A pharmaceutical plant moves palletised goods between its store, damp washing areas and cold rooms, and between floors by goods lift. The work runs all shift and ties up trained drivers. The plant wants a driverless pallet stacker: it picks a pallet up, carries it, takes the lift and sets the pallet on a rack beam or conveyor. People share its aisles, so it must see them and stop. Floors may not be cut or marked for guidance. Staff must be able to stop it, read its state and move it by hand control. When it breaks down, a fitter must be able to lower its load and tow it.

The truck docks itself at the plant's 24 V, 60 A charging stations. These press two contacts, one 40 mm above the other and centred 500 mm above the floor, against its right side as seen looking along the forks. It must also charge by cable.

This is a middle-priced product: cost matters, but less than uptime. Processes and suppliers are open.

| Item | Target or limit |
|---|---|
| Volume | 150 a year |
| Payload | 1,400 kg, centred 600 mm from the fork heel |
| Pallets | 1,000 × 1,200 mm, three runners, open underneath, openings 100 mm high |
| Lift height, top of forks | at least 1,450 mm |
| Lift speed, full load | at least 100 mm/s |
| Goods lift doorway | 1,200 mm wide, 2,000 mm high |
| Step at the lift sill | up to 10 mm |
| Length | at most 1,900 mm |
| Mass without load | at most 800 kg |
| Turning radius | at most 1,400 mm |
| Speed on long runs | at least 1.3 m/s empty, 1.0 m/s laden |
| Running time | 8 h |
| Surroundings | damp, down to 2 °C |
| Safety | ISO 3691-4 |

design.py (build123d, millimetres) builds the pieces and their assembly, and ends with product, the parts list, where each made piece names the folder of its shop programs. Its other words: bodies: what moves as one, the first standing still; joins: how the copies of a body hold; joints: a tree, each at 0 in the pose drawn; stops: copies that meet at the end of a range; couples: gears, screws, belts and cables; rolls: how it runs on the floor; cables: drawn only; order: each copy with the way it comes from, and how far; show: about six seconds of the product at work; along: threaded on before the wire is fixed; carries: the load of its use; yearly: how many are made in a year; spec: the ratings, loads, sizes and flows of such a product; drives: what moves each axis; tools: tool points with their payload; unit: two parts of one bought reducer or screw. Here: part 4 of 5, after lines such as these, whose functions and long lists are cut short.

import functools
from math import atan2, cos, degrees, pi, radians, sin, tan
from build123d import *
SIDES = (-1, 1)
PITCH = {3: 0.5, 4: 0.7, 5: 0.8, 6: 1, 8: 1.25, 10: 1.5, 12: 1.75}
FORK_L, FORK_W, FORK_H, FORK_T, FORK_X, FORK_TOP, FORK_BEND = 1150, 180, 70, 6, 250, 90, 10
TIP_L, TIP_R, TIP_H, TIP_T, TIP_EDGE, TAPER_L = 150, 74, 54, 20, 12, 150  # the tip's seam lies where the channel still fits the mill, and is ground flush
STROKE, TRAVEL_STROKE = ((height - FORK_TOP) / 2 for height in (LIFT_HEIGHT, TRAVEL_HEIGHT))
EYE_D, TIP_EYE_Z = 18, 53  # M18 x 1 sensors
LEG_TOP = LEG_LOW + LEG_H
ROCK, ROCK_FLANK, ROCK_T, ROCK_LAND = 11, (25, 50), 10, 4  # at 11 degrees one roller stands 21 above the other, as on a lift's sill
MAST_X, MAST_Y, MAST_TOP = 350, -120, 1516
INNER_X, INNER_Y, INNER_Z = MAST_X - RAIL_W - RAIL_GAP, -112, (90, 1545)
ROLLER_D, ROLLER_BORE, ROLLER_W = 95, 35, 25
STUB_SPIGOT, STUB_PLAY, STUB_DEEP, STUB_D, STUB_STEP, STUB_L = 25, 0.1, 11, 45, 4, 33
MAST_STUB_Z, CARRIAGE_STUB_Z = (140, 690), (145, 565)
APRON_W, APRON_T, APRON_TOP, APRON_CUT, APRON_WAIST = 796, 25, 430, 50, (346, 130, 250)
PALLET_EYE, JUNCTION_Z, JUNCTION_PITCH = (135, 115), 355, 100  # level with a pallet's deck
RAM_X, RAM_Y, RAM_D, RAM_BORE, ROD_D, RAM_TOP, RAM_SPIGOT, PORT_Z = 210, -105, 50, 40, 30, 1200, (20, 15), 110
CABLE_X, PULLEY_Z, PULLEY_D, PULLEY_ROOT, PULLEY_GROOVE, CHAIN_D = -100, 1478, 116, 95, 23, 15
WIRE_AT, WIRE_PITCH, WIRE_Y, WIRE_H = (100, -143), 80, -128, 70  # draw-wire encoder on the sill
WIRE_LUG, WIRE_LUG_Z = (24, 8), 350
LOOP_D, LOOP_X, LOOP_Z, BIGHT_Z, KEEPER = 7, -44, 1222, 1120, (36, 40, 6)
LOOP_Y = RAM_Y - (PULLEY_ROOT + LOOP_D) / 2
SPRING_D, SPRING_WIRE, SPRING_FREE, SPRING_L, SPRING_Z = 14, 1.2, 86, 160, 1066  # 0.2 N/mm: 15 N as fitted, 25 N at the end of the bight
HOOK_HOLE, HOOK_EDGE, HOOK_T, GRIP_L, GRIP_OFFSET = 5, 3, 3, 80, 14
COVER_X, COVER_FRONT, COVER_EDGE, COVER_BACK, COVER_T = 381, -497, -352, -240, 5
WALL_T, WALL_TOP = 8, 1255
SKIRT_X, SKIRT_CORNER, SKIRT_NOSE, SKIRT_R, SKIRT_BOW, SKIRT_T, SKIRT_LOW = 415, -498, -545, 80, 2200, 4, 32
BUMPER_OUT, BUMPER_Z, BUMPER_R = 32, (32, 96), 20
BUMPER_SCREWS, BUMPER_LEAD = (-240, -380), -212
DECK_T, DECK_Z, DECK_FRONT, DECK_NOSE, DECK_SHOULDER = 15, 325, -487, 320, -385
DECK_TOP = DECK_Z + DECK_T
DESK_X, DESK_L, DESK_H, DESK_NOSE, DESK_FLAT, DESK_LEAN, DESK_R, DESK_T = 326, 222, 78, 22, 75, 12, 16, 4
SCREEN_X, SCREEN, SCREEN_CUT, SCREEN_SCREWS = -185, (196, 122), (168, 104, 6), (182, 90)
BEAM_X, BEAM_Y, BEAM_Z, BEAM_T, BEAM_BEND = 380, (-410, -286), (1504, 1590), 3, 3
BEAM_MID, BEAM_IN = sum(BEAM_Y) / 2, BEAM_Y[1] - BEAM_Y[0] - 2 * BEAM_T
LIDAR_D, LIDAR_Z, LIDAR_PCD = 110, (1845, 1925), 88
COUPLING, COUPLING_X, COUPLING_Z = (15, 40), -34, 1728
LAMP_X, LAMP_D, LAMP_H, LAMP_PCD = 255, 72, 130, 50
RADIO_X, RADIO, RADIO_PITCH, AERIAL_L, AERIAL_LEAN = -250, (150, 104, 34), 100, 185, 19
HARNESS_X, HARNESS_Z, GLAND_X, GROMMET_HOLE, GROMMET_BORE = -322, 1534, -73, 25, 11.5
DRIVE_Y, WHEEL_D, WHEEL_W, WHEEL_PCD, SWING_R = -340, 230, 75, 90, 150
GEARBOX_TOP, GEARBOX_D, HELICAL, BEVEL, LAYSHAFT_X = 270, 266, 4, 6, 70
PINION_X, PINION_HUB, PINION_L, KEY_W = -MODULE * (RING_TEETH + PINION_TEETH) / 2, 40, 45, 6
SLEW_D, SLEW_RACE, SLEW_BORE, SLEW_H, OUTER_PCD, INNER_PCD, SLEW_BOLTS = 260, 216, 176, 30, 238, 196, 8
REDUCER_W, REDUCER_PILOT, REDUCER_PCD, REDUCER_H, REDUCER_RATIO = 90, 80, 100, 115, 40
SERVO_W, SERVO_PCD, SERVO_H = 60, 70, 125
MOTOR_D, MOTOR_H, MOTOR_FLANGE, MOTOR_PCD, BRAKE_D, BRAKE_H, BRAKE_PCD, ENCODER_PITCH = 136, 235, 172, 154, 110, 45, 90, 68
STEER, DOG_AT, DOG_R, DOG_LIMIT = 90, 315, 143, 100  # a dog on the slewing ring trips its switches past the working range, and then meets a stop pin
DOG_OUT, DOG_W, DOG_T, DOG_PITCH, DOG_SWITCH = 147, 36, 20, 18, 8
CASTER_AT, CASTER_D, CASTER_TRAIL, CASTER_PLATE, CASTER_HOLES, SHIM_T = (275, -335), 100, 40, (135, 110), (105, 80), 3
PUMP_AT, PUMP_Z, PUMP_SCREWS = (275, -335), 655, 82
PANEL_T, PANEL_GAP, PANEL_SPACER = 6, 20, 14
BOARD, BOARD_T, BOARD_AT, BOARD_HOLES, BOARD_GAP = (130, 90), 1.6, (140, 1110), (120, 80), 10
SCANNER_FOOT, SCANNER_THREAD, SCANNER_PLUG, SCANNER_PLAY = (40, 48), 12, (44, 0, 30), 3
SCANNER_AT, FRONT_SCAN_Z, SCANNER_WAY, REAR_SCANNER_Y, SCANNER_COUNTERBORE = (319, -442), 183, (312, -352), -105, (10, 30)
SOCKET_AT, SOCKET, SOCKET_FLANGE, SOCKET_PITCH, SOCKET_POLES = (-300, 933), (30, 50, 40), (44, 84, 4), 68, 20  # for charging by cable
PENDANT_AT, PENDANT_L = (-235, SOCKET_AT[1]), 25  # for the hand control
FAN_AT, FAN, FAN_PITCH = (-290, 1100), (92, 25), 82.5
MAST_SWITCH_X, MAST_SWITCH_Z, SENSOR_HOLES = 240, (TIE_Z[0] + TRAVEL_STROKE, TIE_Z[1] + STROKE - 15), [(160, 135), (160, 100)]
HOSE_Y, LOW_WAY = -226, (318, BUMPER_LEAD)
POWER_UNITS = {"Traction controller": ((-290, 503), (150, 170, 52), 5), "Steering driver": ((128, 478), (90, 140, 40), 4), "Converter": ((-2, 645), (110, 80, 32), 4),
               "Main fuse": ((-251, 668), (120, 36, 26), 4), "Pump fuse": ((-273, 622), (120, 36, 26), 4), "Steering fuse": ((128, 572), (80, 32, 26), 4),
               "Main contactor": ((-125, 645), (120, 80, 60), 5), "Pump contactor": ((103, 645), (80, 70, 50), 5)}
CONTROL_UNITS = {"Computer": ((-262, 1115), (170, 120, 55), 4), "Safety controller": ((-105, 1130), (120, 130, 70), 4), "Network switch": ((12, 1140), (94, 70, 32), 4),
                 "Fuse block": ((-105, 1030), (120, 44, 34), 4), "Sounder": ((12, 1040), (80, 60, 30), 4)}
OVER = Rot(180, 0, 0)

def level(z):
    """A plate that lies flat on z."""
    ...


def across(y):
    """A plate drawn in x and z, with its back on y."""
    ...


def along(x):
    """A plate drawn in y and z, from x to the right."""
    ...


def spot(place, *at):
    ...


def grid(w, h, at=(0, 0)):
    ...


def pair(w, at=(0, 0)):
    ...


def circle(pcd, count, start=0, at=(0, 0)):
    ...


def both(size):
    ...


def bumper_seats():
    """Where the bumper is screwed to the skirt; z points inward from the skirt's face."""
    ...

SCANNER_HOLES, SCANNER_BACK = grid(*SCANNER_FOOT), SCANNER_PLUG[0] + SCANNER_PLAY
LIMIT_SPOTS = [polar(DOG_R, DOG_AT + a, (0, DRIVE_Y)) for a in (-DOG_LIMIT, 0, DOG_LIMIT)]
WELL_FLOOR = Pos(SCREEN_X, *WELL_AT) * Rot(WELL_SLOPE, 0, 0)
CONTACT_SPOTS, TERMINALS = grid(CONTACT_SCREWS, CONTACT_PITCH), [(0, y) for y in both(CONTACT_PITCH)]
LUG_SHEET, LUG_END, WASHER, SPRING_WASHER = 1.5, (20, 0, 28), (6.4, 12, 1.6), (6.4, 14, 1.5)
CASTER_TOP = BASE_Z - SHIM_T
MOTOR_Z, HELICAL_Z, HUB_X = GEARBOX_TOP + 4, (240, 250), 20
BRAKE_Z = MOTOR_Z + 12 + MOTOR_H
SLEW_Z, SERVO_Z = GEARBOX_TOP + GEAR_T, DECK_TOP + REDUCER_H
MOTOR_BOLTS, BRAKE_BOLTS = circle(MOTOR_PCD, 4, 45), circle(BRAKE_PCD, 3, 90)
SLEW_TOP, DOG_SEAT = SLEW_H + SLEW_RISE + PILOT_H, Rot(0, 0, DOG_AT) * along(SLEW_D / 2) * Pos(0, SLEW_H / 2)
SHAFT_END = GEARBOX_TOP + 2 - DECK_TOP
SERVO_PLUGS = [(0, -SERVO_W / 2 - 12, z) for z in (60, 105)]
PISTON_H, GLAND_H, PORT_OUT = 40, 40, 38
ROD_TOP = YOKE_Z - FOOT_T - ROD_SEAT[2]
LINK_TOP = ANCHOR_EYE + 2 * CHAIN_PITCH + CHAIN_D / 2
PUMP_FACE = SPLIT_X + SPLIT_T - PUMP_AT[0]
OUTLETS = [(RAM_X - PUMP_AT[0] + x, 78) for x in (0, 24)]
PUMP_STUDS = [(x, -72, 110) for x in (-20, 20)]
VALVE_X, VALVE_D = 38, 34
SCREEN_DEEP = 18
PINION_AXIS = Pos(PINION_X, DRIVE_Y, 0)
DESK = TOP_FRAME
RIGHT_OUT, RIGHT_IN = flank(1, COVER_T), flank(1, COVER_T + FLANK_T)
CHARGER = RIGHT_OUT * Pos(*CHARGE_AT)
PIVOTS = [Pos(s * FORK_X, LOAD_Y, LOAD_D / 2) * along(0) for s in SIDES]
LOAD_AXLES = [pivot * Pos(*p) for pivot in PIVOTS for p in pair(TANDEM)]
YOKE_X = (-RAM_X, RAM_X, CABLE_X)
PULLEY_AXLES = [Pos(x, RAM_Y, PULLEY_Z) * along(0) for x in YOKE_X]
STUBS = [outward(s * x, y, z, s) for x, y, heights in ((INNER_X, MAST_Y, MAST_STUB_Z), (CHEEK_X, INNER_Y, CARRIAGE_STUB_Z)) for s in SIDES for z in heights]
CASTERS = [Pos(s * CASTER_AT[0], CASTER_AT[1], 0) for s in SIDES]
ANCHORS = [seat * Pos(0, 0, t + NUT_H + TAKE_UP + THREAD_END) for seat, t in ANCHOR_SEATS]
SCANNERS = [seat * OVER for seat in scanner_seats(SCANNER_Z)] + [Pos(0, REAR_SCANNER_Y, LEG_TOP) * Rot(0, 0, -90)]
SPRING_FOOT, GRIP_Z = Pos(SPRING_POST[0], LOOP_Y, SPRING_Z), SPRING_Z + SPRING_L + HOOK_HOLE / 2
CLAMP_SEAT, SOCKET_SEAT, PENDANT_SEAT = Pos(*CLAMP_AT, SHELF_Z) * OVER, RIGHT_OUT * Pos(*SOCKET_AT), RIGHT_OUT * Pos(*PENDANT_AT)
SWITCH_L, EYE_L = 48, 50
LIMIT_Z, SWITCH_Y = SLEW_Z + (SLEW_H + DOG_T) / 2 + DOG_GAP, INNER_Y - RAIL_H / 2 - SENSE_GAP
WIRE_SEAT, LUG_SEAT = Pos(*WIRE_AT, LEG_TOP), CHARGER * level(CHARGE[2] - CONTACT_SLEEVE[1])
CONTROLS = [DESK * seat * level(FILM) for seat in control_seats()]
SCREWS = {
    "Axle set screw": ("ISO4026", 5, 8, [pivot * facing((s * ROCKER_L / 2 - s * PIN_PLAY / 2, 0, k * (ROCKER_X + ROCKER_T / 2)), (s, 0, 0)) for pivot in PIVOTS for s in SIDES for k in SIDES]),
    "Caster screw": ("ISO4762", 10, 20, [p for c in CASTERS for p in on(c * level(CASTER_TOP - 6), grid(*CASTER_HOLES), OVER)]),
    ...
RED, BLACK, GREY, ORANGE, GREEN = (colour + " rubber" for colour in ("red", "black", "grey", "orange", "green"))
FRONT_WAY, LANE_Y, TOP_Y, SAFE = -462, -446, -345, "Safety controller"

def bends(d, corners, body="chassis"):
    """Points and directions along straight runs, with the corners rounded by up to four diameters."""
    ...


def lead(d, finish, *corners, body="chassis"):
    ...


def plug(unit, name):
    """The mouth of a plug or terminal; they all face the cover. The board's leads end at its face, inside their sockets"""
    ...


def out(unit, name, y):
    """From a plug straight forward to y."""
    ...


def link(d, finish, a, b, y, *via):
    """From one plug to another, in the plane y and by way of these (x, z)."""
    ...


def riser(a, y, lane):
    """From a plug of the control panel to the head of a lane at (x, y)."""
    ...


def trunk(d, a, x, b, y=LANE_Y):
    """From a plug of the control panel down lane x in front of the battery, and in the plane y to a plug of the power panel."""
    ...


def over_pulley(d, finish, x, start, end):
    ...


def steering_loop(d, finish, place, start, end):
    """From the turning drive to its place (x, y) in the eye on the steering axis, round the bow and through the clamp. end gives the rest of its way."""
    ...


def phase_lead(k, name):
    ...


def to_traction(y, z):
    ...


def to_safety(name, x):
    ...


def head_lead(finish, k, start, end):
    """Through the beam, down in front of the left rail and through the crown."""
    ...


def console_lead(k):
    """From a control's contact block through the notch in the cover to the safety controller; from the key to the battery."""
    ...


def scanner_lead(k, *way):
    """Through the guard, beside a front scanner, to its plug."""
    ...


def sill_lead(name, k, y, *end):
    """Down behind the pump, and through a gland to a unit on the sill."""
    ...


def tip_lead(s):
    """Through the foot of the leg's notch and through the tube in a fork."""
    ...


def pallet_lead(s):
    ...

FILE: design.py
def limit_lead(k):
    (x, y), z, lane = LIMIT_SPOTS[k], LIMIT_Z + SWITCH_L + (22, 16, 28)[k], (160 + 5 * k, FRONT_WAY - 18)
    end = out("Board", f"limit{k}", lane[1])
    return lead(4, GREY, (x, y, LIMIT_Z + SWITCH_L), (x, y, z), (lane[0], y, z), (*lane, z), (*lane, 1000), *end[::-1])


def charge_lead(k, finish, post):
    (x, y, z), lane, (px, _, pz) = spot(LUG_SEAT * Pos(*TERMINALS[k]) * OVER, *LUG_END), 312 + 10 * k, plug("Battery", post)
    return lead(8, finish, (x, y, z), (lane, y, z), (lane, y, pz), (340, y - 60, pz), (340, FRONT_WAY - 4, pz), *out("Battery", post, FRONT_WAY - 4)[::-1])


def socket_lead(k, finish, post):
    """From the charging socket over the pump to the battery."""
    (x, y, z), y_front = spot(SOCKET_SEAT, 0, both(SOCKET_POLES)[k], -SOCKET[2]), FRONT_WAY - 4
    return lead(8, finish, (x, y, z), (PUMP_AT[0], y, z), (PUMP_AT[0], y_front, z), *out("Battery", post, y_front)[::-1])


def hose(k):
    """From the valve block to the foot of a ram."""
    x, y = PUMP_AT[0] + OUTLETS[k][0], PUMP_AT[1] + OUTLETS[k][1]
    way = [(x, y, 480), (x, HOSE_Y, 400)] if k == 0 else [(x, y, 540), (x, -200, 450), (x, -200, 360), (-RAM_X, -200, 360), (-RAM_X, HOSE_Y, 290)]
    ram = way[-1][0]
    return lead(GROMMET_BORE, BLACK, (x, y, PUMP_Z - 30), *way, (ram, HOSE_Y, PORT_Z), (ram, RAM_Y - PORT_OUT, PORT_Z))


LIDAR_PLUG, PENDANT_END = (-LIDAR_D / 2 - 10, BEAM_MID, LIDAR_Z[0] + 9), spot(PENDANT_SEAT, 0, 0, -PENDANT_L)
(SHUT_OFF, VALVE), COIL_Z = pair(2 * VALVE_X, (PUMP_AT[0], PUMP_AT[1] - 90)), PUMP_Z + VALVE_D / 2
ENCODER_TOP = BRAKE_Z + BRAKE_H + 30
STUDS = [spot(Pos(*PUMP_AT, PUMP_Z), *at) for at in PUMP_STUDS]
SERVO_ENDS = [spot(PINION_AXIS * level(SERVO_Z), *at) for at in SERVO_PLUGS]
SWITCH_END = SWITCH_Y - SWITCH_L

# Rails
#   The key switches the battery's output on, through its management board.
#   24 V, 160 A, 250 A for seconds: battery > main fuse > first pole of the main contactor > traction controller (80 A, 200 A peak) and steering fuse; 35 mm2 leads, return to the battery.
#   24 V, 160 A: battery > pump fuse > second pole of the main contactor > pump contactor > pump (150 A); 35 mm2 leads, with a return of its own.
#   24 V, 50 A: steering fuse > steering driver; 10 mm2 leads, return by the traction controller's minus bar.
#   24 V, 5 A: key tap of the main fuse > key inputs of both drives. It feeds their logic, and precharges their capacitors before the main contactor closes.
#   24 V, 10 A: fuse tap > converter, with its return to the battery > fuse block > computer, safety controller, network switch and interface board, in two-core cables.
#   24 V, 60 A: charge contacts > the battery's fused charge port, which its management board keeps dead until the truck has docked.
#   24 V, 60 A: charging socket > the battery's second fused port. The charger's voltage wakes a flat pack there, and bars travel.
#   24 V, 2 A each: tested outputs of the safety controller > brake; main contactor coil; shut-off valve; the board's feed for lowering valve and pump contactor.
# Loads
#   Traction motor (U, V, W) and one output of its encoder: traction controller, by the steering loop. The other output, and the brake: safety controller, by the same loop.
#   The steering loop is of torsion cable for 360 degrees a metre, in a spiral wrap, with 450 to 550 free between motor and clamp.
#   Steering servo (21 A, 50 A peak, in a lead of 4 x 2.5 mm2) and its absolute encoder: steering driver. Pump motor: pump contactor.
#   Lowering valve, pump contactor coil, lamp, sounder and fan: outputs of the interface board, which reads back its safe feed and the valve's switch.
#   Shut-off valve and its position switch: safety controller, in a four-core lead of their own.
#   Fork sensors (by the loop over the third pulley), steering limits and mast limits: inputs of the interface board.
#   Three stop buttons, start, reset, pendant, bumper, three scanners, speed, steering angle, fork height and the main contactor's mirror contact: inputs of the safety controller.
#   Lidar and radio: network switch, with power in the same lead. Safety controller: network switch. Screen: computer. Drives, battery and board: CAN.
# Stops
#   The safety controller has the drive ramp down within the tyre's grip and watches it do so. Then, or at once if the ramp fails, it takes away both drives' STO and the brake's feed.
#   Laden, the drive wheel carries 5.8 kN and grips with 2.3 kN forks first (friction 0.6). The brake gives 2.1 kN, a tenth of the weight, and so does not lock it.
#   Every stop, by button, scanner or bumper, also stops the mast: it closes the shut-off valve and takes away the feed of lowering valve and pump. Either valve holds the load alone.
#   The shut-off valve opens only while the forks are lowered. A valve that does not report shut, or forks that sink with it open before the lowering valve is, bar the next lift.
#   The mast moves only while the fields round the body and the console are clear, or under the pendant's enabling switch.
#   A stop button also drops the main contactor; a welded contact bars the reset.
#   Speed, direction, steering angle and fork height choose the scanners' fields, and the computer slows down on their warning fields.
#   Body first the truck does 1.5 m/s empty and 1.2 laden, forks first 0.6. It travels with the forks' top at 300, so that a pallet clears the rear scanner's plane.
#   With forks higher or lower, or the rear field muted at a pallet, the safety controller allows 0.3 m/s.
#   Below travel height it bars driving forks first, except to enter a pallet.
#   If the fork height stands still while the lowering valve is open, the forks have caught: both valves shut and the truck stays.
#   With the cover off, a dead truck is lowered by the knob on the valve block and freed by the brake's release screws.
# The leaf chains are drawn round, and the cable ties, hose ends and most lugs are left out
CABLES = [
    *(over_pulley(CHAIN_D, "blackened steel", s * RAM_X, [["chassis", list(spot(ANCHORS[k], 0, 0, LINK_TOP)), [0, 0, 1]]], spot(ANCHORS[2 + k], 0, 0, LINK_TOP)[2]) for k, s in enumerate(SIDES)),
    hose(0), hose(1),
    link(10, RED, ("Battery", "plus"), ("Main fuse", "in"), -475),
    link(10, RED, ("Battery", "pump plus"), ("Pump fuse", "in"), -475),
    link(10, BLACK, ("Battery", "minus"), ("Traction controller", "minus"), -475),
    link(10, RED, ("Main fuse", "out"), ("Main contactor", "in"), -316),
    link(10, RED, ("Pump fuse", "out"), ("Main contactor", "pump in"), -316),
    link(10, RED, ("Main contactor", "out"), ("Traction controller", "plus"), -332, (-125, 597), (-330, 597)),
    link(10, RED, ("Main contactor", "pump out"), ("Pump contactor", "in"), -312, (45, 622)),
    lead(10, RED, *out("Pump contactor", "out", -470), (STUDS[1][0], -470, plug("Pump contactor", "out")[2]), (STUDS[1][0], -470, STUDS[1][2]), STUDS[1]),
    lead(10, BLACK, *out("Battery", "pump minus", -472), (STUDS[0][0], -472, STUDS[0][2]), STUDS[0]),
    charge_lead(1, RED, "charge plus"), charge_lead(0, BLACK, "charge minus"),
    socket_lead(0, RED, "cable plus"), socket_lead(1, BLACK, "cable minus"),
    *(phase_lead(k, name) for k, name in enumerate("WVU")),
    steering_loop(5, GREEN, (5.5, 4), [(5.5, 4, ENCODER_TOP), (5.5, 4, ENCODER_TOP + 20)], to_traction),
    steering_loop(5, GREEN, (0, 4), [(0, 4, ENCODER_TOP), (0, 4, ENCODER_TOP + 20)], to_safety("speed", -228)),
    steering_loop(5, BLACK, (-5.5, 4), [(-34, 28, BRAKE_Z + BRAKE_H), (-34, 28, ENCODER_TOP + 4), (-5.5, 4, ENCODER_TOP + 4)], to_safety("brake", -235)),
    lead(6, RED, *out("Main contactor", "steer", -302), (-111, -302, 602), (-55, -272, 602), (70, -272, 602), *out("Steering fuse", "in", -272)[::-1]),
    link(6, RED, ("Steering fuse", "out"), ("Steering driver", "supply"), -284),
    link(6, BLACK, ("Steering driver", "return"), ("Traction controller", "return"), LANE_Y),
    link(5, GREY, ("Steering driver", "can"), ("Traction controller", "link"), LANE_Y),
    link(4, RED, ("Steering driver", "key"), ("Traction controller", "key out"), LANE_Y),
    link(4, RED, ("Main fuse", "key"), ("Traction controller", "key"), -292, (-279, 610)),
    lead(10, ORANGE, *out("Steering driver", "motor", LANE_Y), (SERVO_ENDS[0][0], LANE_Y, SERVO_ENDS[0][2]), SERVO_ENDS[0]),
    lead(5, GREEN, *out("Steering driver", "encoder", LANE_Y), (SERVO_ENDS[1][0], LANE_Y, SERVO_ENDS[1][2]), SERVO_ENDS[1]),
    link(5, GREY, ("Computer", "can"), ("Traction controller", "can"), FRONT_WAY, (-345, 1000), (-345, 500)),
    link(5, GREY, ("Computer", "battery"), ("Battery", "can"), FRONT_WAY),
    link(5, RED, ("Main fuse", "tap"), ("Converter", "in"), -290, (-215, 688), (-70, 688)),
    lead(5, BLACK, *out("Converter", "return", -280), (130, -280, 686), (130, FRONT_WAY, 686), *out("Battery", "control minus", FRONT_WAY)[::-1]),
    lead(5, GREY, *out("Converter", "out", -280), (152, -280, 669), (152, LANE_Y, 669), (152, LANE_Y, 1030), *out("Fuse block", "in", LANE_Y)[::-1]),
    trunk(4, (SAFE, "mirror"), 170, ("Main contactor", "mirror"), -300),
    trunk(4, (SAFE, "coil"), 164, ("Main contactor", "coil"), -300),
    trunk(4, ("Board", "pump"), 176, ("Pump contactor", "coil"), -288),
    trunk(4, (SAFE, "angle"), 194, ("Steering driver", "angle")),
    trunk(4, (SAFE, "steering STO"), 200, ("Steering driver", "STO")),
    trunk(4, (SAFE, "traction STO"), 206, ("Traction controller", "STO")),
    link(5, GREEN, (SAFE, "net"), ("Network switch", "safety"), -312),
    link(4, GREY, ("Fuse block", "out0"), ("Computer", "supply"), -310, (-125, 1062), (-280, 1062)),
    link(4, GREY, ("Fuse block", "out1"), (SAFE, "supply"), -316),
    link(4, GREY, ("Fuse block", "out2"), ("Network switch", "supply"), -304, (-97, 1066), (28, 1066)),
    link(4, GREY, ("Fuse block", "out3"), ("Board", "supply"), -298, (-83, 1058), (80, 1058), (80, 1100)),
    link(4, GREY, (SAFE, "enable"), ("Board", "enable"), -310, (107, 1091)),
    link(5, GREY, ("Computer", "board"), ("Board", "can"), -322, (-220, 1073)),
    link(5, GREEN, ("Computer", "net"), ("Network switch", "computer"), -362),
    link(4, BLACK, ("Sounder", "lead"), ("Board", "sounder"), -288, (167, 1020)),
    lead(4, BLACK, *out("Board", "valve", -260), (plug("Board", "valve")[0], -260, 1188), (plug("Board", "valve")[0], VALVE[1], 1188), (*VALVE, 1188), (*VALVE, COIL_Z)),
    lead(5, BLACK, *out(SAFE, "shut-off", -372), (SHUT_OFF[0], -372, 1060), (*SHUT_OFF, 1060), (*SHUT_OFF, COIL_Z)),
    lead(5, GREY, *riser((SAFE, "pendant"), TOP_Y, (332, PENDANT_END[1])), (332, *PENDANT_END[1:]), PENDANT_END),
    lead(4, BLACK, *out("Board", "fan", FAN_AT[0]), (250, FAN_AT[0], 1147), (290, FAN_AT[0], 1175), (362, FAN_AT[0], 1175), (362, FAN_AT[0], FAN_AT[1] + FAN[0] / 2)),
    *(limit_lead(k) for k in range(3)),
    lead(4, GREY, *riser(("Board", "down"), -262, (266, -224)), (266, -224, 318), (MAST_SWITCH_X, -244, 295), (MAST_SWITCH_X, -244, MAST_SWITCH_Z[0]), (MAST_SWITCH_X, SWITCH_END, MAST_SWITCH_Z[0])),
    lead(4, GREY, *out("Board", "up", -254), (MAST_SWITCH_X, -254, MAST_SWITCH_Z[1]), (MAST_SWITCH_X, SWITCH_END, MAST_SWITCH_Z[1])),
    scanner_lead(0, *riser((SAFE, "field0"), TOP_Y, (280, -212)), (280, -212, 376), (-245, -212, 376), (-245, -212, 295)),
    scanner_lead(1, *riser((SAFE, "field1"), TOP_Y, (300, -212)), (300, -212, 295)),
    sill_lead("field2", 0, 2.7, (55, REAR_SCANNER_Y, SENSOR_HOLES[0][1]), *(spot(SCANNERS[2] * Pos(x, y, 0), *SCANNER_PLUG) for x, y in ((22, 55), (22, 0), (0, 0)))),
    sill_lead("height", 1, -2.7, spot(WIRE_SEAT, 30, 12, 20)),
    lead(4, BLACK, *riser((SAFE, "field3"), TOP_Y, (LOW_WAY[0] + 3.3, BUMPER_LEAD)), (LOW_WAY[0] + 3.3, BUMPER_LEAD, sum(BUMPER_Z) / 2), (SKIRT_X, BUMPER_LEAD, sum(BUMPER_Z) / 2)),
    *(console_lead(k) for k in range(6)),
    lead(5, GREEN, spot(DESK * WELL_FLOOR, -50, 45, -SCREEN_DEEP), spot(DESK * WELL_FLOOR, -50, 45, -SCREEN_DEEP - 30), *out("Computer", "screen", -324)[::-1]),
    lead(5, BLACK, LIDAR_PLUG, (-84, BEAM_MID, LIDAR_PLUG[2]), (-80, BEAM_MID, 1815), (COUPLING_X, BEAM_MID, 1785), (COUPLING_X, BEAM_MID, COUPLING_Z + COUPLING[1] / 2)),
    head_lead(BLACK, 0, [(COUPLING_X, BEAM_MID, COUPLING_Z + COUPLING[1] / 2), (COUPLING_X, BEAM_MID, 1718), (GLAND_X, BEAM_MID + 3, 1696)], ("Network switch", "lidar")),
    head_lead("white rubber", 1, [(RADIO_X + RADIO[0] / 2, BEAM_MID - 2, 1620), (-158, BEAM_MID - 2, 1620), (-104, BEAM_MID - 2, 1700), (GLAND_X - 2.5, BEAM_MID - 2, 1700)], ("Network switch", "radio")),
    head_lead(BLACK, 2, [(LAMP_X, BEAM_MID + 3, BEAM_Z[1])], ("Board", "lamp")),
    {"d": 1, "finish": "steel", "through": [["chassis", [WIRE_AT[0], WIRE_Y, LEG_TOP + WIRE_H], [0, 0, 1]], ["carriage", [WIRE_AT[0], WIRE_Y, WIRE_LUG_Z - 16], [0, 0, 1]]]},
    over_pulley(LOOP_D, BLACK, CABLE_X, bends(LOOP_D, [*out("Board", "forks", -272), (plug("Board", "forks")[0] + 5.5, -272, plug("Board", "supply")[2]), (plug("Board", "forks")[0] + 5.5, -272, LOOP_Z), (LOOP_X, -272, LOOP_Z),
                                                       (LOOP_X, LOOP_Y, LOOP_Z), (LOOP_X, LOOP_Y, BIGHT_Z), (CABLE_X, LOOP_Y, BIGHT_Z), (CABLE_X, LOOP_Y, GRIP_Z + GRIP_L + 15)]), JUNCTION_Z + 32),
    *(tip_lead(s) for s in SIDES), *(pallet_lead(s) for s in SIDES)]


# ---------------------------------------------------------------- the product

def n(name, *numbers):
    """Copies by number, or all copies of a screw."""
    return [f"{name}-{k}" for k in numbers or range(1, len(SCREWS[name][3]) + 1)]


def first(name, count):
    return n(name, *range(1, count + 1))


def made(material, finish, *names):
    return {name: {"folder": name.lower().replace(" ", "_"), "material": material, "finish": finish} for name in names}


def bought(what, grams, finish, *threads):
    return {"bought": what, "grams": grams, "finish": finish, **({"threads": [t for some in threads for t in some]} if threads else {})}


def thread(m, spots, place, depth, pitch=None, male=False):
    """Threads that run so deep under the plane of place."""
    return [{"male": male, "d": m, "pitch": pitch or PITCH[m], "from": spot(place, *p, 0), "to": spot(place, *p, -depth)} for p in spots]


def joined(how, a, b):
    """Each of a to the copies of b that fall to it."""
    a, b = ([x] if isinstance(x, str) else x for x in (a, b))
    return [[a[k * len(a) // len(b)], copy, how] for k, copy in enumerate(b)]


def put(copies, way, travel, *further):
    """A straight way in, or one with further moves outside it."""
    step = {"put": [copies] if isinstance(copies, str) else copies}
    return step | ({"path": [[v * travel for v in way], *map(list, further)]} if further else {"from": list(way), "travel": travel})


def driven(name, *numbers):
    """The steps that put these screws in, each along its own axis."""
    _, _, length, places = SCREWS[name]
    ways = {}
    for k in numbers or range(1, len(places) + 1):
        ways.setdefault(normal(places[k - 1]), []).append(f"{name}-{k}")
    return [put(copies, way, length + 2) for way, copies in ways.items()]


def normal(place, sign=1):
    return tuple(round(sign * v, 5) + 0 for v in place.z_axis.direction)


def group(name, steps, *way):
    return [{"group": name, "steps": steps}, put("@" + name, *way)]


def hinge(name, on, at, axis, **more):
    return {"name": name, "type": "hinge", "on": on, "moves": name, "at": list(at), "axis": list(axis), **more}


UP, DOWN, LEFT, RIGHT, FORE, AFT = (0, 0, 1), (0, 0, -1), (-1, 0, 0), (1, 0, 0), (0, -1, 0), (0, 1, 0)

ORIGIN, HANDS, WAYS = [(0, 0)], ("left", "right"), (LEFT, RIGHT)
S355, S235, C45, PAINT, ZINC, DARK, STEEL = "structural steel S355", "mild steel S235", "steel C45", "#1e1f22 paint", "zinc steel", "#26272a plastic", "steel"
GEARBOX = "helical bevel drive gearbox 24:1 for a 230 mm wheel, oil bath, tapered roller bearings"
MOTOR, BRAKE = "AC traction motor 24 V 1.5 kW 3000 rpm", "spring-applied brake 24 V 30 W, set to 10 N m, with two release screws"
REDUCER, SERVO = "planetary reducer 40:1, 90 mm flange", "servo motor 24 V 400 W 3000 rpm with absolute encoder, 60 mm flange"
SLEW, RAM = "sealed four-point slewing bearing 176 x 260 x 38, with centring spigots", "single-acting hydraulic cylinder 40/30 x 755 with hose-burst valve"
CASTER, ROLLER, SCREEN_UNIT = "sprung swivel caster 100 mm, polyurethane, 300 kg, preload 250 N, travel 12 mm", "sealed mast roller bearing 35 x 95 x 25", "touch screen 7 inch 24 V 5 W"
PULLEY_BEARING = "sealed double-row ball bearing 3204, 20 x 47 x 20.6, static rating 12.9 kN"
CONTROL_THREAD = thread(22, ORIGIN, level(0), 14, 1, True)

PIECES = {
    **made(S355, PAINT, "Sill", "Leg", "Leg jaw", "Leg toe", "Outer rail", "Beam seat", "Bulkhead", "Base plate", "Deck", "Left inner rail", "Right inner rail", "Mast head", "Lifting eye", "Mast tie",
           "Yoke plate", "Yoke foot", "Chain bracket", "Bracket stop", "Carriage plate", "Carriage cheek", "Heel rib", "Heel bridge", "Chain lug", "Fork", "Fork rib", "Tip plate", "Tip band", "Rocker stop"),
    **made(S235, PAINT, "Skirt", "Ledge", "Left flank", "Right flank", "Fascia", "Niche wall", "Guard", "Partition", "Shelf", "Crown", "Crown cap", "Corner cap", "Console lug", "Beam front", "Beam back", "Beam top", "Beam batten",
           "Beam floor", "Beam arm", "Post", "Post flange", "Lidar seat", "Rail plate", "Wire lug", "Cable keeper", "Lead tube", "Chain shield"),
    **made(S355, ZINC, "Rocker plate", "Stop dog"), **made(S235, ZINC, "Caster shim", "Scanner pad", "Lead guide"), **made(S355, STEEL, "Roller stub"),
    **made(C45, STEEL, "Rocker pivot", "Roller axle", "Pulley pin"), **made(C45, ZINC, "Pulley"), **made("alloy steel 42CrMo4", ZINC, "Chain anchor"), **made(C45, "blackened steel", "Steering gear", "Steering pinion"),
    **made("free-cutting steel 11SMnPb30", ZINC, "Bearing spacer", "Panel spacer", "Pinion washer"),
    **made("acetal (POM)", "white plastic", "Thrust pad"), **made("acetal (POM)", DARK, "Charge block"), **made("copper", "copper", "Charge contact", "Contact sleeve"),
    **made("aluminium 5052-H32", "aluminium", "Power panel", "Control panel"), **made("aluminium 5052-H32", "#4fc07e paint", "Number plate"),
    **made("ABS", "#d8404a paint", "Cover", "Console"), **made("FR4", "green", "Interface board"),
    **{name: {"bought": f"{norm} M{m}x{length}"} for name, (norm, m, length, _) in SCREWS.items()},
    "Contact washer": {"bought": "ISO7089 M6"}, "Deck nut": {"bought": "ISO4035 M8x1"}, "Steering stop": {"bought": "ISO2338 16x40"}, "Chain clip": {"bought": "DIN6799 5"},
    "Bearing inner ring": {"bought": "BEARING 6204"}, "Bearing outer ring": {"bought": "BEARING 6204"},
    "Anchor nut": {"bought": "ISO4032 M12"}, "Contact nut": {"bought": "ISO4032 M6"}, "Switch nut": {"bought": "ISO4035 M12x1"}, "Clinch nut": {"bought": "CLINCH M6"}, "Cable gland": {"bought": "GLAND M16"},
    "Rocker bush": bought("flanged plain bush 20 x 23 x 11.5, PTFE-lined bronze", 12, "bronze"),
    "Load roller": bought("load roller 80 x 70, polyurethane on steel, for 6204 bearings", 900, "#d9d3bd plastic"),
    "Pulley circlip": bought("circlip DIN 472 47 x 1.75", 7, "blackened steel"), "Roller circlip": bought("circlip DIN 471 35 x 1.5", 4, "blackened steel"),
    "Pin circlip": bought("circlip DIN 471 20 x 1.2", 1, "blackened steel"), "Chain pin": bought("hardened clevis pin 6 x 27 for leaf chain BL534", 7, "blackened steel"),
    **{name + " sleeve": bought(f"flanged steel compression limiter 5.3 x 8 x {t}, painted", 3, "#d8404a paint") for name, t in (("Console", DESK_T), ("Cover", COVER_T))},
    "Pad shim": bought("pack of shim rings DIN 988 17 x 24, 0.2 to 1 thick", 4, STEEL), "Rod seat": bought("spherical washer with conical seat DIN 6319 13 x 24, hardened", 18, "blackened steel"),
    "Roll pin": bought("slotted spring pin ISO 8752 5 x 36", 4, "blackened steel"), "Guide spacer": bought("steel spacer 6.6 x 14 x 55", 50, ZINC),
    "Disc stack": bought("ten discs DIN 2093 B 12.5 in series, 8.5 free, 170 N at 7", 4, "blackened steel"),
    "Lead clamp": bought("two-piece cable clamp DIN 3015 for 28 mm, with rubber insert and cover plate", 70, DARK),
    "Tension spring": bought(f"extension spring DIN 2097 {SPRING_WIRE} x {SPRING_D}, 50 coils, free length {SPRING_FREE}, 0.2 N/mm, stainless", 19, STEEL),
    "Spring post": bought("anchor post M8 for an extension spring, with a flat eye", 15, STEEL, thread(8, ORIGIN, level(0), WALL_T, male=True)),
    "Cable grip": bought("wire mesh cable grip with offset eye for 7 mm cable", 15, STEEL), "Lidar coupling": bought("M12 plug and socket, 8 poles", 30, "aluminium"),
    "Terminal washer": bought("conical spring washer DIN 6796 6", 1, ZINC),
    "Cable lug": bought("angled copper ring lug for 16 mm2, 6 mm stud", 10, "copper"),
    "Pulley inner ring": bought(PULLEY_BEARING, 70, STEEL), "Pulley outer ring": bought(PULLEY_BEARING, 90, STEEL),
    "Roller inner ring": bought(ROLLER, 280, STEEL), "Mast roller": bought(ROLLER, 870, STEEL),
    "Caster plate": bought(CASTER, 750, ZINC), "Caster fork": bought(CASTER, 1500, ZINC), "Caster wheel": bought(CASTER, 1000, "#b8742c plastic"),
    "Bumper": bought("rubber safety edge 64 x 32 on its rail, contact strip with 8.2 kOhm", 2600, "#2c2c2f rubber", *(thread(6, ORIGIN, level(-BUMPER_Z[0]) * seat, 12) for seat in bumper_seats())),
    "Gearbox": bought(GEARBOX, 14000, "#3c4046 paint", thread(8, circle(OUTER_PCD, SLEW_BOLTS, 22.5), level(GEARBOX_TOP), 17), thread(6, MOTOR_BOLTS, level(MOTOR_Z), 16)),
    "Gearbox input": bought(GEARBOX, 110, STEEL), "Gearbox layshaft": bought(GEARBOX, 1100, STEEL),
    "Gearbox output": bought(GEARBOX, 4000, STEEL, thread(12, circle(WHEEL_PCD, 5, 90), level(35.9), 35.9 - HUB_X)),
    "Drive wheel": bought("drive wheel 230 x 75, polyurethane on cast iron", 6500, "#b8742c plastic"),
    "Traction motor": bought(MOTOR, 10000, "aluminium", thread(5, BRAKE_BOLTS, level(BRAKE_Z - MOTOR_Z), 14)), "Traction rotor": bought(MOTOR, 5000, STEEL),
    "Brake": bought(BRAKE, 2300, "blackened steel", thread(3, pair(ENCODER_PITCH), level(BRAKE_H), 9)), "Brake disc": bought(BRAKE, 200, STEEL),
    "Motor encoder": bought("safety sin/cos encoder 1024 lines with two outputs, 5 V, hollow shaft", 180, DARK),
    "Slewing outer ring": bought(SLEW, 3600, STEEL, thread(6, pair(DOG_PITCH), DOG_SEAT, 15)), "Slewing inner ring": bought(SLEW, 2900, STEEL, thread(8, circle(INNER_PCD, SLEW_BOLTS, 22.5), level(SLEW_TOP), 22)),
    "Reducer": bought(REDUCER, 2400, "aluminium", thread(5, circle(SERVO_PCD, 4, 45), level(REDUCER_H), 13)), "Reducer output": bought(REDUCER, 1000, STEEL, thread(6, ORIGIN, level(SHAFT_END) * OVER, 16)), "Reducer input": bought(REDUCER, 250, STEEL),
    "Steering servo": bought(SERVO, 1000, PAINT), "Servo rotor": bought(SERVO, 400, STEEL),
    "Ram barrel": bought(RAM, 7500, PAINT, thread(10, ORIGIN, level(LEG_TOP - RAM_SPIGOT[1]) * OVER, 22)), "Ram rod": bought(RAM, 5800, "chrome", thread(12, ORIGIN, level(ROD_TOP), 26)),
    "Leaf chain end": bought("end links of leaf chain BL534, 15.875 mm pitch, breaking load 48.9 kN", 70, "blackened steel"),
    "Pump pack": bought("hydraulic power pack 24 V 3 kW, gear pump 9 l/min, 5 l tank, check valve, proportional lowering valve 24 V 20 W, shut-off seat valve 24 V 18 W with position switch, manual lowering, relief 15 MPa", 21000, "#55595f paint", thread(10, pair(PUMP_SCREWS), along(PUMP_FACE) * OVER, 20)),
    "Battery": bought("LiFePO4 battery 24 V 180 Ah, 400 A peak, with BMS protection, thermistors, key input, switched dock port and cable charge port, each fused 80 A, handles and touch-proof plugs", 48000, "#2f5f9e paint"),
    "Traction controller": bought("AC motor controller 24 V 200 A with key input, precharge and two-channel STO, CAN", 1700, DARK), "Steering driver": bought("servo driver 24 V 50 A peak with key input, precharge, two-channel STO and safe position output, CAN", 600, "aluminium"),
    "Converter": bought("DC-DC converter 24 V 10 A", 450, "aluminium"), "Main fuse": bought("fuse 160 A in its holder, with taps fused 15 A and 5 A", 150, DARK), "Pump fuse": bought("fuse 160 A in its holder", 130, DARK),
    "Steering fuse": bought("fuse 50 A in its holder", 60, DARK), "Main contactor": bought("two-pole contactor 2 x 250 A with mirror contact, coil 24 V 12 W", 1100, DARK), "Pump contactor": bought("contactor 200 A, coil 24 V 8 W", 450, DARK),
    "Computer": bought("fanless navigation computer 24 V 25 W", 1400, "aluminium"), "Safety controller": bought("two-channel safety controller with speed and position monitor, field switching and Ethernet, 24 V 8 W", 700, "#e6c122 plastic"),
    "Network switch": bought("Ethernet switch 24 V 3 W, passive PoE", 250, "#55595f paint"), "Fuse block": bought("four-way blade fuse block 24 V, 5 A fuses", 120, DARK), "Sounder": bought("sounder 24 V 2 W", 120, DARK),
    "Standoff": bought("hexagon standoff M3 x 10, male and female", 2, "brass", thread(3, ORIGIN, level(BOARD_GAP), 7), thread(3, ORIGIN, level(0), PANEL_T, male=True)),
    "Fan": bought("fan 92 x 25, 24 V 3 W", 110, DARK, thread(4, grid(FAN_PITCH, FAN_PITCH), level(FAN[1]), FAN[1])),
    "Obstacle scanner": bought("safety laser scanner 80 x 80 x 95, type 3, PL d, 270 degrees, with switched protective and warning fields, 24 V 6 W", 800, DARK, thread(5, SCANNER_HOLES, OVER, SCANNER_THREAD)),
    "Charge socket": bought("two-pole panel charging socket 24 V 80 A, keyed and touch-proof, with cap", 180, DARK),
    "Pendant socket": bought("keyed panel socket 22 mm, 12 poles, 24 V, with a cap that bridges its stop loop", 45, DARK, CONTROL_THREAD),
    "Fork sensor": bought("photoelectric sensor M18 x 1, 24 V", 40, "chrome", thread(EYE_D, ORIGIN, level(EYE_L - 6), EYE_L - 6, 1, True)), "Sensor nut": bought("lock nut M18 x 1", 6, "chrome", thread(EYE_D, ORIGIN, level(4), 4, 1)),
    "Limit switch": bought("inductive proximity switch M12 x 1, flush, range 4 mm, 24 V", 25, "chrome", thread(12, ORIGIN, level(SWITCH_L - 6), SWITCH_L - 6, 1, True)),
    "Steering switch": bought("inductive proximity switch M8 x 1, flush, range 2 mm, 24 V", 15, "chrome", thread(DOG_SWITCH, ORIGIN, level(SWITCH_L - 6), SWITCH_L - 6, 1, True)),
    "Junction box": bought("four-way sensor junction box 24 V", 150, "grey plastic"), "Height encoder": bought("two-channel draw-wire encoder 2000 mm, 24 V", 400, "aluminium"),
    "Wire eye": bought("draw-wire end fitting M6", 8, "brass", thread(6, ORIGIN, level(0), WIRE_LUG[1], male=True)),
    "Grommet": {**bought("slit rubber grommet 25 mm, bore 11.5", 4, BLACK), "material": "rubber"},
    "Guide grommet": {**bought("slit rubber grommet 38 mm, bore 32", 5, BLACK), "material": "rubber"},
    "Lidar": bought("16-line navigation lidar 24 V 10 W", 900, "#2b5a82 paint", thread(5, circle(LIDAR_PCD, 3, 90), level(9), 9)),
    "Signal lamp": bought("signal lamp 24 V 3 W, LED", 220, "#e8f5ee plastic", thread(4, circle(LAMP_PCD, 4, 45), level(10), 10)),
    "Radio": bought("Wi-Fi client 24 V 5 W with two aerials", 350, "white plastic", thread(4, pair(RADIO_PITCH), level(10), 10)),
    "Screen": bought(SCREEN_UNIT, 450, DARK, thread(4, grid(*SCREEN_SCREWS), level(6.5), 6.5)), "Screen glass": bought(SCREEN_UNIT, 60, "#93a9cf plastic"),
    "Main stop": bought("emergency stop button 22 mm, 56 mm head", 90, "#d8303a plastic", CONTROL_THREAD), "Side stop": bought("emergency stop button 22 mm, 40 mm head", 40, "#d8303a plastic", CONTROL_THREAD),
    "Key switch": bought("key switch 22 mm, 24 V 3 A", 55, "chrome", CONTROL_THREAD), "Push button": bought("push button 22 mm, 24 V 3 A", 25, "chrome", CONTROL_THREAD),
    "Contact block": {**bought("clip-on holder for a 22 mm control with two contacts, NC for the stops, 24 V 3 A", 30, DARK), "material": "PA6"},
    "Control nut": bought("panel nut M22 x 1", 4, DARK, thread(22, ORIGIN, level(6), 6, 1))}

PIECES["Tip band"]["threads"] = thread(EYE_D, [(0, TIP_EYE_Z - FORK_TOP + TIP_H)], across(TIP_L - FORK_T), FORK_T, 1)
PIECES["Carriage plate"]["threads"] = thread(EYE_D, pair(2 * PALLET_EYE[0], (0, PALLET_EYE[1])), level(APRON_T), APRON_T, 1)


def stub_parts(*numbers):
    return [copy for name in ("Roller stub", "Roller inner ring", "Roller circlip", "Pad shim", "Thrust pad") for copy in n(name, *numbers)]


def two(k):
    return 2 * k + 1, 2 * k + 2


def four(k):
    return range(4 * k + 1, 4 * k + 5)


BODIES = {
    "chassis": [],
    "steering": ["Gearbox-1", "Traction motor-1", "Brake-1", "Motor encoder-1", "Steering gear-1", "Slewing outer ring-1", *n("Ring screw"), "Stop dog-1", *n("Dog screw"), *n("Motor screw"), *n("Brake screw"), *n("Encoder screw")],
    "drive wheel": ["Drive wheel-1", "Gearbox output-1", *n("Wheel screw")], "layshaft": ["Gearbox layshaft-1"], "traction rotor": ["Traction rotor-1", "Gearbox input-1", "Brake disc-1"],
    "steering pinion": ["Steering pinion-1", "Reducer output-1", "Pinion washer-1", *n("Pinion screw")], "servo rotor": ["Servo rotor-1", "Reducer input-1"],
    "inner mast": ["Left inner rail-1", "Right inner rail-1", "Mast head-1", "Mast tie-1", *first("Rod seat", 2), *first("Yoke plate", 6), *first("Yoke foot", 2), "Cable keeper-1", *first("Pulley pin", 3),
                   *first("Pin circlip", 6), *first("Pulley inner ring", 6), *n("Bearing spacer", *range(9, 15)), *stub_parts(*four(0)), *first("Ram rod", 2), *n("Rod screw")],
    "carriage": ["Carriage plate-1", "Wire lug-1", "Wire eye-1", *first("Heel bridge", 2), "Junction box-1", *n("Junction screw"), *first("Carriage cheek", 2), *first("Heel rib", 4), *first("Chain lug", 2), *first("Fork", 2), *first("Fork rib", 4),
                 *first("Lead tube", 2), *first("Tip plate", 2), *first("Tip band", 2), *first("Fork sensor", 4), *first("Sensor nut", 4), *stub_parts(*four(1)),
                 *n("Chain anchor", 3, 4), *n("Leaf chain end", 3, 4), *n("Chain pin", 3, 4), *n("Chain clip", 3, 4), *n("Anchor nut", *range(7, 13))],
    **{f"pulley {k + 1}": [f"Pulley-{k + 1}", f"Pulley circlip-{k + 1}", *n("Pulley outer ring", *two(k))] for k in range(3)},
    **{f"mast roller {k}": [f"Mast roller-{k}"] for k in range(1, 9)},
    **{f"{hand} rocker": [*n("Rocker plate", *two(k)), *n("Rocker bush", *two(k)), *n("Roller axle", *two(k)), *n("Axle set screw", *four(k)), *n("Bearing inner ring", *four(k)), *n("Bearing spacer", *four(k))] for k, hand in enumerate(HANDS)},
    **{f"load roller {k + 1}": [f"Load roller-{k + 1}", *n("Bearing outer ring", *two(k))] for k in range(4)},
    **{f"{hand} caster": [f"Caster fork-{k + 1}"] for k, hand in enumerate(HANDS)}, **{f"{hand} caster wheel": [f"Caster wheel-{k + 1}"] for k, hand in enumerate(HANDS)}}

INNER_RAILS, FLANKS, BEAM_PLATES = ["Left inner rail-1", "Right inner rail-1"], ["Left flank-1", "Right flank-1"], ["Beam front-1", "Beam back-1"]
CONTROL_COPIES = ["Main stop-1", "Key switch-1", *first("Push button", 2), *first("Side stop", 2)]
GUARD_NUTS = n("Clinch nut", *range(7, 13))

# All welds are MAG. The legs' bevels are filled, above and below.
# The fork ribs are welded through their bevels to the carriage plate and ground flush; then the channels go over them.
# The lead tubes are tacked to their ribs.
# The deck is stitch-welded at its edges, with its machined seat clamped flat on the jig.
JOINS = [
    *joined("weld", "Sill-1", first("Leg", 2) + first("Outer rail", 2) + ["Bulkhead-1"]), *joined("weld", first("Leg", 2), first("Leg jaw", 4)), *joined("weld", first("Leg toe", 2), first("Leg jaw", 4)),
    *joined("weld", first("Leg jaw", 4), first("Rocker stop", 4)), *joined("weld", first("Outer rail", 2), first("Lifting eye", 2)),
    *joined("weld", first("Outer rail", 2), first("Beam seat", 2)), *joined("weld", "Bulkhead-1", first("Outer rail", 2) + FLANKS + ["Base plate-1", "Skirt-1", "Deck-1", "Partition-1", "Shelf-1", "Crown-1"]),
    *joined("weld", "Base plate-1", FLANKS + ["Skirt-1", "Fascia-1", *first("Niche wall", 2)]), ["Skirt-1", "Ledge-1", "weld"], *joined("weld", "Fascia-1", FLANKS), *joined("weld", "Deck-1", FLANKS + ["Partition-1"]),
    *joined("weld", "Shelf-1", ["Partition-1", "Left flank-1"]), *joined("weld", "Crown-1", first("Crown cap", 2) + first("Console lug", 2)),
    *joined("weld", "Guard-1", FLANKS + ["Bulkhead-1", "Fascia-1", *first("Niche wall", 2)]), *joined("weld", "Bulkhead-1", first("Bracket stop", 4)),
    *joined("weld", FLANKS, first("Corner cap", 2)), *joined("weld", first("Crown cap", 2), first("Corner cap", 2)),
    *joined("weld", "Mast head-1", INNER_RAILS + first("Yoke plate", 6) + ["Cable keeper-1"]), *joined("weld", "Mast tie-1", INNER_RAILS), *joined("weld", first("Yoke foot", 2), first("Yoke plate", 4)),
    *joined("weld", INNER_RAILS + first("Carriage cheek", 2), first("Roller stub", 8)),
    *joined("weld", "Carriage plate-1", first("Carriage cheek", 2) + first("Heel rib", 4) + first("Chain lug", 2) + first("Fork", 2) + first("Fork rib", 4)), *joined("weld", first("Carriage cheek", 2), first("Chain lug", 2)),
    *joined("weld", "Carriage plate-1", [*first("Heel bridge", 2), "Wire lug-1"]), *joined("weld", first("Heel bridge", 2), first("Heel rib", 4)), *joined("weld", first("Heel bridge", 2), first("Carriage cheek", 2)),
    *joined("weld", first("Fork", 2), first("Fork rib", 4)), *joined("weld", first("Fork", 2), first("Tip plate", 2)), *joined("weld", first("Fork", 2), first("Tip band", 2)), *joined("weld", first("Tip plate", 2), first("Tip band", 2)),
    *joined("weld", n("Fork rib", 2, 3), first("Lead tube", 2)),
    *joined("weld", "Beam top-1", BEAM_PLATES), *joined("weld", "Beam back-1", first("Beam arm", 2) + first("Beam batten", 4)), *joined("weld", "Beam front-1", first("Beam batten", 4)),
    *joined("weld", "Post-1", ["Post flange-1", "Lidar seat-1"]),
    *joined("press", "Beam top-1", first("Clinch nut", 4)), *joined("press", "Fascia-1", n("Clinch nut", 5, 6)), *joined("press", "Guard-1", GUARD_NUTS),
    *joined("snap", ["Beam top-1", "Beam back-1", "Crown-1", "Crown-1"], first("Grommet", 4)), *joined("snap", "Guard-1", n("Grommet", *range(5, 10))), ["Lead guide-1", "Guide grommet-1", "snap"],
    *joined("press", first("Rocker plate", 4), first("Rocker bush", 4)), *joined("press", "Deck-1", first("Steering stop", 2)),
    *joined("press", first("Load roller", 4), first("Bearing outer ring", 8)), *joined("press", first("Pulley", 3), first("Pulley outer ring", 6)), *joined("snap", first("Pulley", 3), first("Pulley circlip", 3)),
    *joined("press", first("Roller stub", 8), first("Thrust pad", 8)), *joined("snap", first("Roller stub", 8), first("Roller circlip", 8)),
    *joined("press", n("Leg jaw", 2, 4), first("Roll pin", 2)), *joined("press", first("Rocker pivot", 2), first("Roll pin", 2)),
    *joined("linked", "Tension spring-1", ["Spring post-1", "Cable grip-1"]),
    *joined("snap", first("Pulley pin", 3), first("Pin circlip", 6)), *joined("snap", first("Chain pin", 4), first("Chain clip", 4)),
    *joined("snap", CONTROL_COPIES, first("Contact block", 6)),
    *joined("linked", first("Chain pin", 4), first("Leaf chain end", 4)),  # each end link pivots on its pin
    ["Servo rotor-1", "Reducer input-1", "press"]]  # the reducer's clamping hub

JOINTS = [
    hinge("steering", "chassis", (0, DRIVE_Y, DECK_Z), UP, range=[-STEER, STEER]),
    hinge("drive wheel", "steering", (0, DRIVE_Y, WHEEL_D / 2), RIGHT),
    {"name": "inner mast", "type": "slide", "on": "chassis", "moves": "inner mast", "at": [0, MAST_Y, MAST_STUB_Z[1]], "axis": UP, "range": [0, STROKE]},
    {"name": "carriage", "type": "slide", "on": "inner mast", "moves": "carriage", "at": [0, INNER_Y, CARRIAGE_STUB_Z[1]], "axis": UP, "range": [0, STROKE]},
    hinge("layshaft", "steering", (LAYSHAFT_X, DRIVE_Y, HELICAL_Z[0]), UP), hinge("traction rotor", "steering", (0, DRIVE_Y, MOTOR_Z), UP),
    hinge("steering pinion", "chassis", (PINION_X, DRIVE_Y, DECK_TOP), UP), hinge("servo rotor", "chassis", (PINION_X, DRIVE_Y, SERVO_Z), UP),
    *(hinge(f"pulley {k + 1}", "inner mast", axle.position, RIGHT) for k, axle in enumerate(PULLEY_AXLES)),
    *(hinge(f"mast roller {k + 1}", "inner mast" if k < 4 else "carriage", spot(stub, 0, 0, STUB_STEP + ROLLER_W / 2), RIGHT) for k, stub in enumerate(STUBS)),
    *(hinge(f"{hand} rocker", "chassis", pivot.position, RIGHT, range=[-ROCK, ROCK], holds_by="load") for hand, pivot in zip(HANDS, PIVOTS)),  # the floor sets them
    *(hinge(f"load roller {k + 1}", f"{HANDS[k // 2]} rocker", axle.position, RIGHT) for k, axle in enumerate(LOAD_AXLES)),
    *(hinge(f"{hand} caster", "chassis", spot(caster, 0, 0, CASTER_TOP - 12), UP) for hand, caster in zip(HANDS, CASTERS)),
    *(hinge(f"{hand} caster wheel", f"{hand} caster", spot(caster, 0, CASTER_TRAIL, CASTER_D / 2), RIGHT) for hand, caster in zip(HANDS, CASTERS))]


def bearing(k, name="Bearing"):
    return [f"{name} inner ring-{k}", f"{name} outer ring-{k}"]


def pin_clips(k):
    return [put(f"Pin circlip-{number}", way, 6) for number, way in zip(two(k), WAYS)]


def stub_steps(*numbers):
    """Roller, circlip, shims and thrust pad on each stub."""
    steps = []
    for k in numbers:
        way = normal(STUBS[k - 1])
        steps += [put([f"Roller inner ring-{k}", f"Mast roller-{k}"], way, 35), put(f"Roller circlip-{k}", way, 10), put(f"Pad shim-{k}", way, 10), put(f"Thrust pad-{k}", way, 10)]
    return steps


def rocker_steps(k):
    steps = [{"put": [f"Rocker plate-{2 * k + 1}"]}, put(f"Rocker bush-{2 * k + 1}", LEFT, 15), put(n("Roller axle", *two(k)), RIGHT, 15)]
    for r in (2 * k, 2 * k + 1):
        a, b = two(r)
        steps += [put(f"Bearing spacer-{a}", RIGHT, 100), *group(f"roller {r + 1}", [{"put": [f"Load roller-{r + 1}"]}, put(bearing(a), LEFT, 20), put(bearing(b), RIGHT, 20)], RIGHT, 100), put(f"Bearing spacer-{b}", RIGHT, 20)]
    steps += [put(f"Rocker plate-{2 * k + 2}", RIGHT, 15), put(f"Rocker bush-{2 * k + 2}", RIGHT, 15), *driven("Axle set screw", *four(k))]
    return [*group(f"{HANDS[k]} rocker", steps, DOWN, 70), put(f"Rocker pivot-{k + 1}", WAYS[k], 140), put(f"Roll pin-{k + 1}", UP, 62)]


def pulley_steps(k, pin_way):
    steps = [{"put": [f"Pulley-{k + 1}"]}, put(f"Pulley circlip-{k + 1}", RIGHT, 25)]
    for number, way in zip(two(k), WAYS):
        steps += [put(bearing(number, "Pulley"), way, 25), put(f"Bearing spacer-{8 + number}", way, 10)]
    return [*group(f"pulley {k + 1}", steps, AFT, 130), put(f"Pulley pin-{k + 1}", pin_way, abs(YOKE_X[k]), (0, 120, 0)), *pin_clips(k)]


def anchor_steps(k):
    steps = [{"put": [f"Chain anchor-{k}"]}, put(f"Leaf chain end-{k}", UP, 25), put(f"Chain pin-{k}", RIGHT, 30), put(f"Chain clip-{k}", FORE, 12), put(f"Anchor nut-{3 * k - 2}", DOWN, 72)]
    return [*group(f"anchor {k}", steps, UP, 60), put(f"Anchor nut-{3 * k - 1}", DOWN, 40), put(f"Anchor nut-{3 * k}", DOWN, 30)]


def scanner_steps(k):
    """A front scanner is screwed to its pad, and lowered through the deck's notch onto its springs."""
    three = range(3 * k + 1, 3 * k + 4)
    steps = [{"put": [f"Obstacle scanner-{k + 1}"]}, put(f"Scanner pad-{k + 1}", UP, 10), *driven("Guard screw", *four(k))]
    return [put(n("Disc stack", *three), UP, 10), *group(f"{HANDS[k]} scanner", steps, UP, 145, (0, -180, 0)), put(n("Level screw", *three), UP, 80, (0, -180, 0))]


def charger_steps():
    inward = normal(CHARGER, -1)
    return [{"put": ["Charge block-1"]}, put(first("Charge contact", 2), normal(CHARGER), 10), *driven("Contact screw"), put(first("Contact washer", 4), inward, 16), put(first("Contact nut", 4), inward, 16),
            put(first("Contact sleeve", 2), inward, 26), put(first("Cable lug", 2), inward, 14), put(first("Terminal washer", 2), inward, 12), put(n("Contact nut", 5, 6), inward, 12)]


CONTROL_STEPS = [
    {"put": ["Control panel-1"]}, put([f"{unit}-1" for unit in CONTROL_UNITS], FORE, 20), *driven("Control screw"), put(first("Standoff", 4), FORE, 10), put("Interface board-1", FORE, 10), *driven("Board screw")]

CHASSIS_STEPS = [
    {"put": ["Sill-1"]}, put(first("Leg", 2), AFT, 20),
    *(step for k, way in enumerate(WAYS * 2, 1) for step in group(f"jaw {k}", [{"put": [f"Leg jaw-{k}"]}, put(f"Rocker stop-{k}", WAYS[k % 2], 12)], way, 20)), put(first("Leg toe", 2), AFT, 30),
    put(first("Outer rail", 2), UP, 20), put(first("Lifting eye", 2), FORE, 20), put("Beam seat-1", LEFT, 20), put("Beam seat-2", RIGHT, 20), put("Bulkhead-1", FORE, 20), put("Base plate-1", FORE, 20), put("Skirt-1", DOWN, 130), put("Ledge-1", FORE, 360),
    put(first("Bracket stop", 4), AFT, 20), put(first("Niche wall", 2), FORE, 20), *group("guard", [{"put": ["Guard-1"]}, put(GUARD_NUTS, DOWN, 10)], UP, 20),
    put("Deck-1", FORE, 20), put("Partition-1", FORE, 310), put("Shelf-1", FORE, 260), put("Left flank-1", LEFT, 20), put("Right flank-1", RIGHT, 20),
    *group("fascia", [{"put": ["Fascia-1"]}, put(n("Clinch nut", 5, 6), AFT, 10)], FORE, 60), put("Crown-1", FORE, 20),
    put("Crown cap-1", LEFT, 20), put("Crown cap-2", RIGHT, 20), put(first("Corner cap", 2), UP, 100), put(first("Console lug", 2), FORE, 20),
    put(n("Grommet", 3, *range(5, 10)), UP, 10), put("Grommet-4", DOWN, 10)]

DRIVE_STEPS = [
    {"put": ["Gearbox-1", "Gearbox input-1", "Gearbox layshaft-1", "Gearbox output-1"]}, put("Steering gear-1", UP, 20),
    put(["Slewing outer ring-1", "Slewing inner ring-1"], UP, 20), *driven("Ring screw"), put(["Traction motor-1", "Traction rotor-1"], UP, 80), *driven("Motor screw"),
    put(["Brake-1", "Brake disc-1"], UP, 70), *driven("Brake screw"), put("Motor encoder-1", UP, 25), *driven("Encoder screw")]

STEERING_STEPS = [
    {"put": ["Reducer-1", "Reducer output-1", "Reducer input-1"]}, put("Steering pinion-1", DOWN, 50), put("Pinion washer-1", DOWN, 10), *driven("Pinion screw"), put(["Steering servo-1", "Servo rotor-1"], UP, 30), *driven("Servo screw")]

CARRIAGE_STEPS = [
    {"put": ["Carriage plate-1"]}, put(first("Fork rib", 4), AFT, 20), put(first("Lead tube", 2), UP, 20), put(first("Heel rib", 4), FORE, 20), put(first("Heel bridge", 2), FORE, 40),
    *group("left cheek", [{"put": ["Carriage cheek-1"]}, put(n("Roller stub", 5, 6), LEFT, 15)], FORE, 30), *group("right cheek", [{"put": ["Carriage cheek-2"]}, put(n("Roller stub", 7, 8), RIGHT, 15)], FORE, 30),
    put(first("Chain lug", 2), FORE, 20), put("Wire lug-1", FORE, 20),
    *(step for k in (0, 1) for step in group(f"{HANDS[k]} fork", [{"put": [f"Fork-{k + 1}"]}, put(f"Tip plate-{k + 1}", AFT, 20), put(f"Tip band-{k + 1}", DOWN, 60)], UP, 60)),
    *stub_steps(*four(1)), put(first("Fork sensor", 4), FORE, 30), put(first("Sensor nut", 4), FORE, 50), put("Junction box-1", FORE, 20), *driven("Junction screw"), put("Wire eye-1", DOWN, 15), *anchor_steps(3), *anchor_steps(4)]

MAST_STEPS = [
    {"put": ["Mast head-1"]}, put("Cable keeper-1", DOWN, 20), put(first("Yoke plate", 6), DOWN, 20), put(first("Yoke foot", 2), DOWN, 20), put(INNER_RAILS, DOWN, 20), put("Mast tie-1", FORE, 20),
    put(n("Roller stub", 1, 2), LEFT, 15), put(n("Roller stub", 3, 4), RIGHT, 15), *stub_steps(*four(0)), *group("carriage", CARRIAGE_STEPS, DOWN, 550)]

HEAD_STEPS = [
    {"put": ["Beam top-1"]}, put("Beam back-1", AFT, 20), put(first("Beam batten", 4), DOWN, 20), put("Beam front-1", FORE, 20), put(first("Beam arm", 2), AFT, 20),
    *group("post", [{"put": ["Post flange-1"]}, put("Post-1", UP, 20), put("Lidar seat-1", UP, 20), put("Lidar-1", UP, 20), *driven("Lidar screw")], UP, 20),
    put(first("Clinch nut", 4), DOWN, 10), *driven("Post screw"), put("Grommet-1", UP, 10), put("Grommet-2", AFT, 10), put("Lidar coupling-1", LEFT, 20), put(["Signal lamp-1", "Radio-1"], UP, 20), *driven("Head screw"), put("Beam floor-1", DOWN, 20), *driven("Floor screw")]

CONSOLE_STEPS = [
    {"put": ["Console-1"]}, put(["Screen-1", "Screen glass-1"], normal(DESK * WELL_FLOOR), 40), *driven("Screen screw"),
    *(step for k, copy in enumerate(CONTROL_COPIES) for step in (put(copy, normal(CONTROLS[k]), 25), put(f"Control nut-{k + 1}", normal(CONTROLS[k], -1), 20))),
    *(put(f"Contact block-{k + 1}", normal(CONTROLS[k], -1), 10.5) for k in (4, 5, 0, 1, 2, 3))]

ORDER = [
    *CHASSIS_STEPS, put("Rail plate-1", LEFT, 20), put("Rail plate-2", RIGHT, 20), *driven("Rail screw"),
    *rocker_steps(0), *rocker_steps(1), put("Bumper-1", FORE, 380), *driven("Bumper screw"), put(first("Caster shim", 2), DOWN, 130),
    *(put([f"Caster plate-{k}", f"Caster fork-{k}", f"Caster wheel-{k}"], DOWN, 130) for k in (1, 2)), *driven("Caster screw"),
    *scanner_steps(0), *scanner_steps(1), put("Obstacle scanner-3", UP, 60), *driven("Scanner screw"),
    put("Height encoder-1", UP, 60), *driven("Wire screw"),
    put(first("Steering stop", 2), UP, 45), put(first("Steering switch", 3), UP, 30), put(first("Deck nut", 3), UP, 28),
    put(first("Limit switch", 2), FORE, 20), put("Switch nut-1", FORE, 38, (0, 0, 110)), put("Switch nut-2", FORE, 40), put("Cable gland-1", FORE, 12), put(n("Cable gland", 2, 3), AFT, 12),
    put(n("Panel spacer", *four(0)), FORE, 20), put("Power panel-1", FORE, 320), *driven("Panel screw", *four(0)),
    put("Pump pack-1", FORE, 250), *driven("Pump screw"),
    *group("drive unit", DRIVE_STEPS, DOWN, 620), put(n("Deck screw"), UP, 320, (0, -300, 0)), put("Stop dog-1", normal(DOG_SEAT), 40), *driven("Dog screw"),
    *group("steering gear", STEERING_STEPS, UP, 85), put(n("Reducer screw"), UP, 260, (0, -300, 0)),
    put("Drive wheel-1", LEFT, 30, (0, 0, -240)), put(n("Wheel screw"), LEFT, 80, (0, 0, -240)),  # the wheel and the power units go in, and come out, with the drive in its place
    put([f"{unit}-1" for unit in POWER_UNITS], FORE, 300), *driven("Power screw"), *driven("Driver screw"),
    *group("lead guide", [{"put": ["Lead guide-1"]}, put("Guide grommet-1", UP, 10), put(first("Guide spacer", 2), UP, 10)], FORE, 150), *driven("Guide screw"), put("Lead clamp-1", FORE, 80), *driven("Clamp screw"),
    *(put([f"Ram barrel-{k}", f"Ram rod-{k}"], UP, 20) for k in (1, 2)), *driven("Ram screw"), put(first("Rod seat", 2), UP, 10), *group("mast", MAST_STEPS, UP, 1640), *driven("Rod screw"),
    *pulley_steps(0, RIGHT), *pulley_steps(1, LEFT), *pulley_steps(2, RIGHT),

    *(step for k in (0, 1) for step in group(f"{HANDS[k]} bracket", [{"put": [f"Chain bracket-{k + 1}"]}, *anchor_steps(k + 1)], WAYS[1 - k], 70, (0, 200, 0))), *driven("Bracket screw"),
    put("Spring post-1", AFT, 150), {"put": ["Tension spring-1"], "in_place": "opened"}, {"put": ["Cable grip-1"], "in_place": "threaded"},
    *group("charging plate", charger_steps(), normal(CHARGER), 40), *driven("Charger screw"), put("Fan-1", LEFT, 30), *driven("Fan screw"),
    put(["Charge socket-1", "Pendant socket-1"], normal(RIGHT_OUT), 45), *driven("Socket screw"), put("Control nut-7", normal(RIGHT_OUT, -1), 22, (0, 0, 60), (0, -300, 0)),
    put(n("Panel spacer", *four(1)), FORE, 20), *group("control panel", CONTROL_STEPS, FORE, 320), *driven("Panel screw", *four(1)),
    put("Battery-1", FORE, 250), *driven("Battery screw"),
    *group("head", HEAD_STEPS, UP, 20), *driven("Arm screw"),
    put("Chain shield-1", FORE, 5, (0, 0, 330)), *driven("Shield screw"),
    *group("console", CONSOLE_STEPS, normal(DESK), 90), put(first("Console sleeve", 2), normal(DESK), 8), *driven("Console screw"),
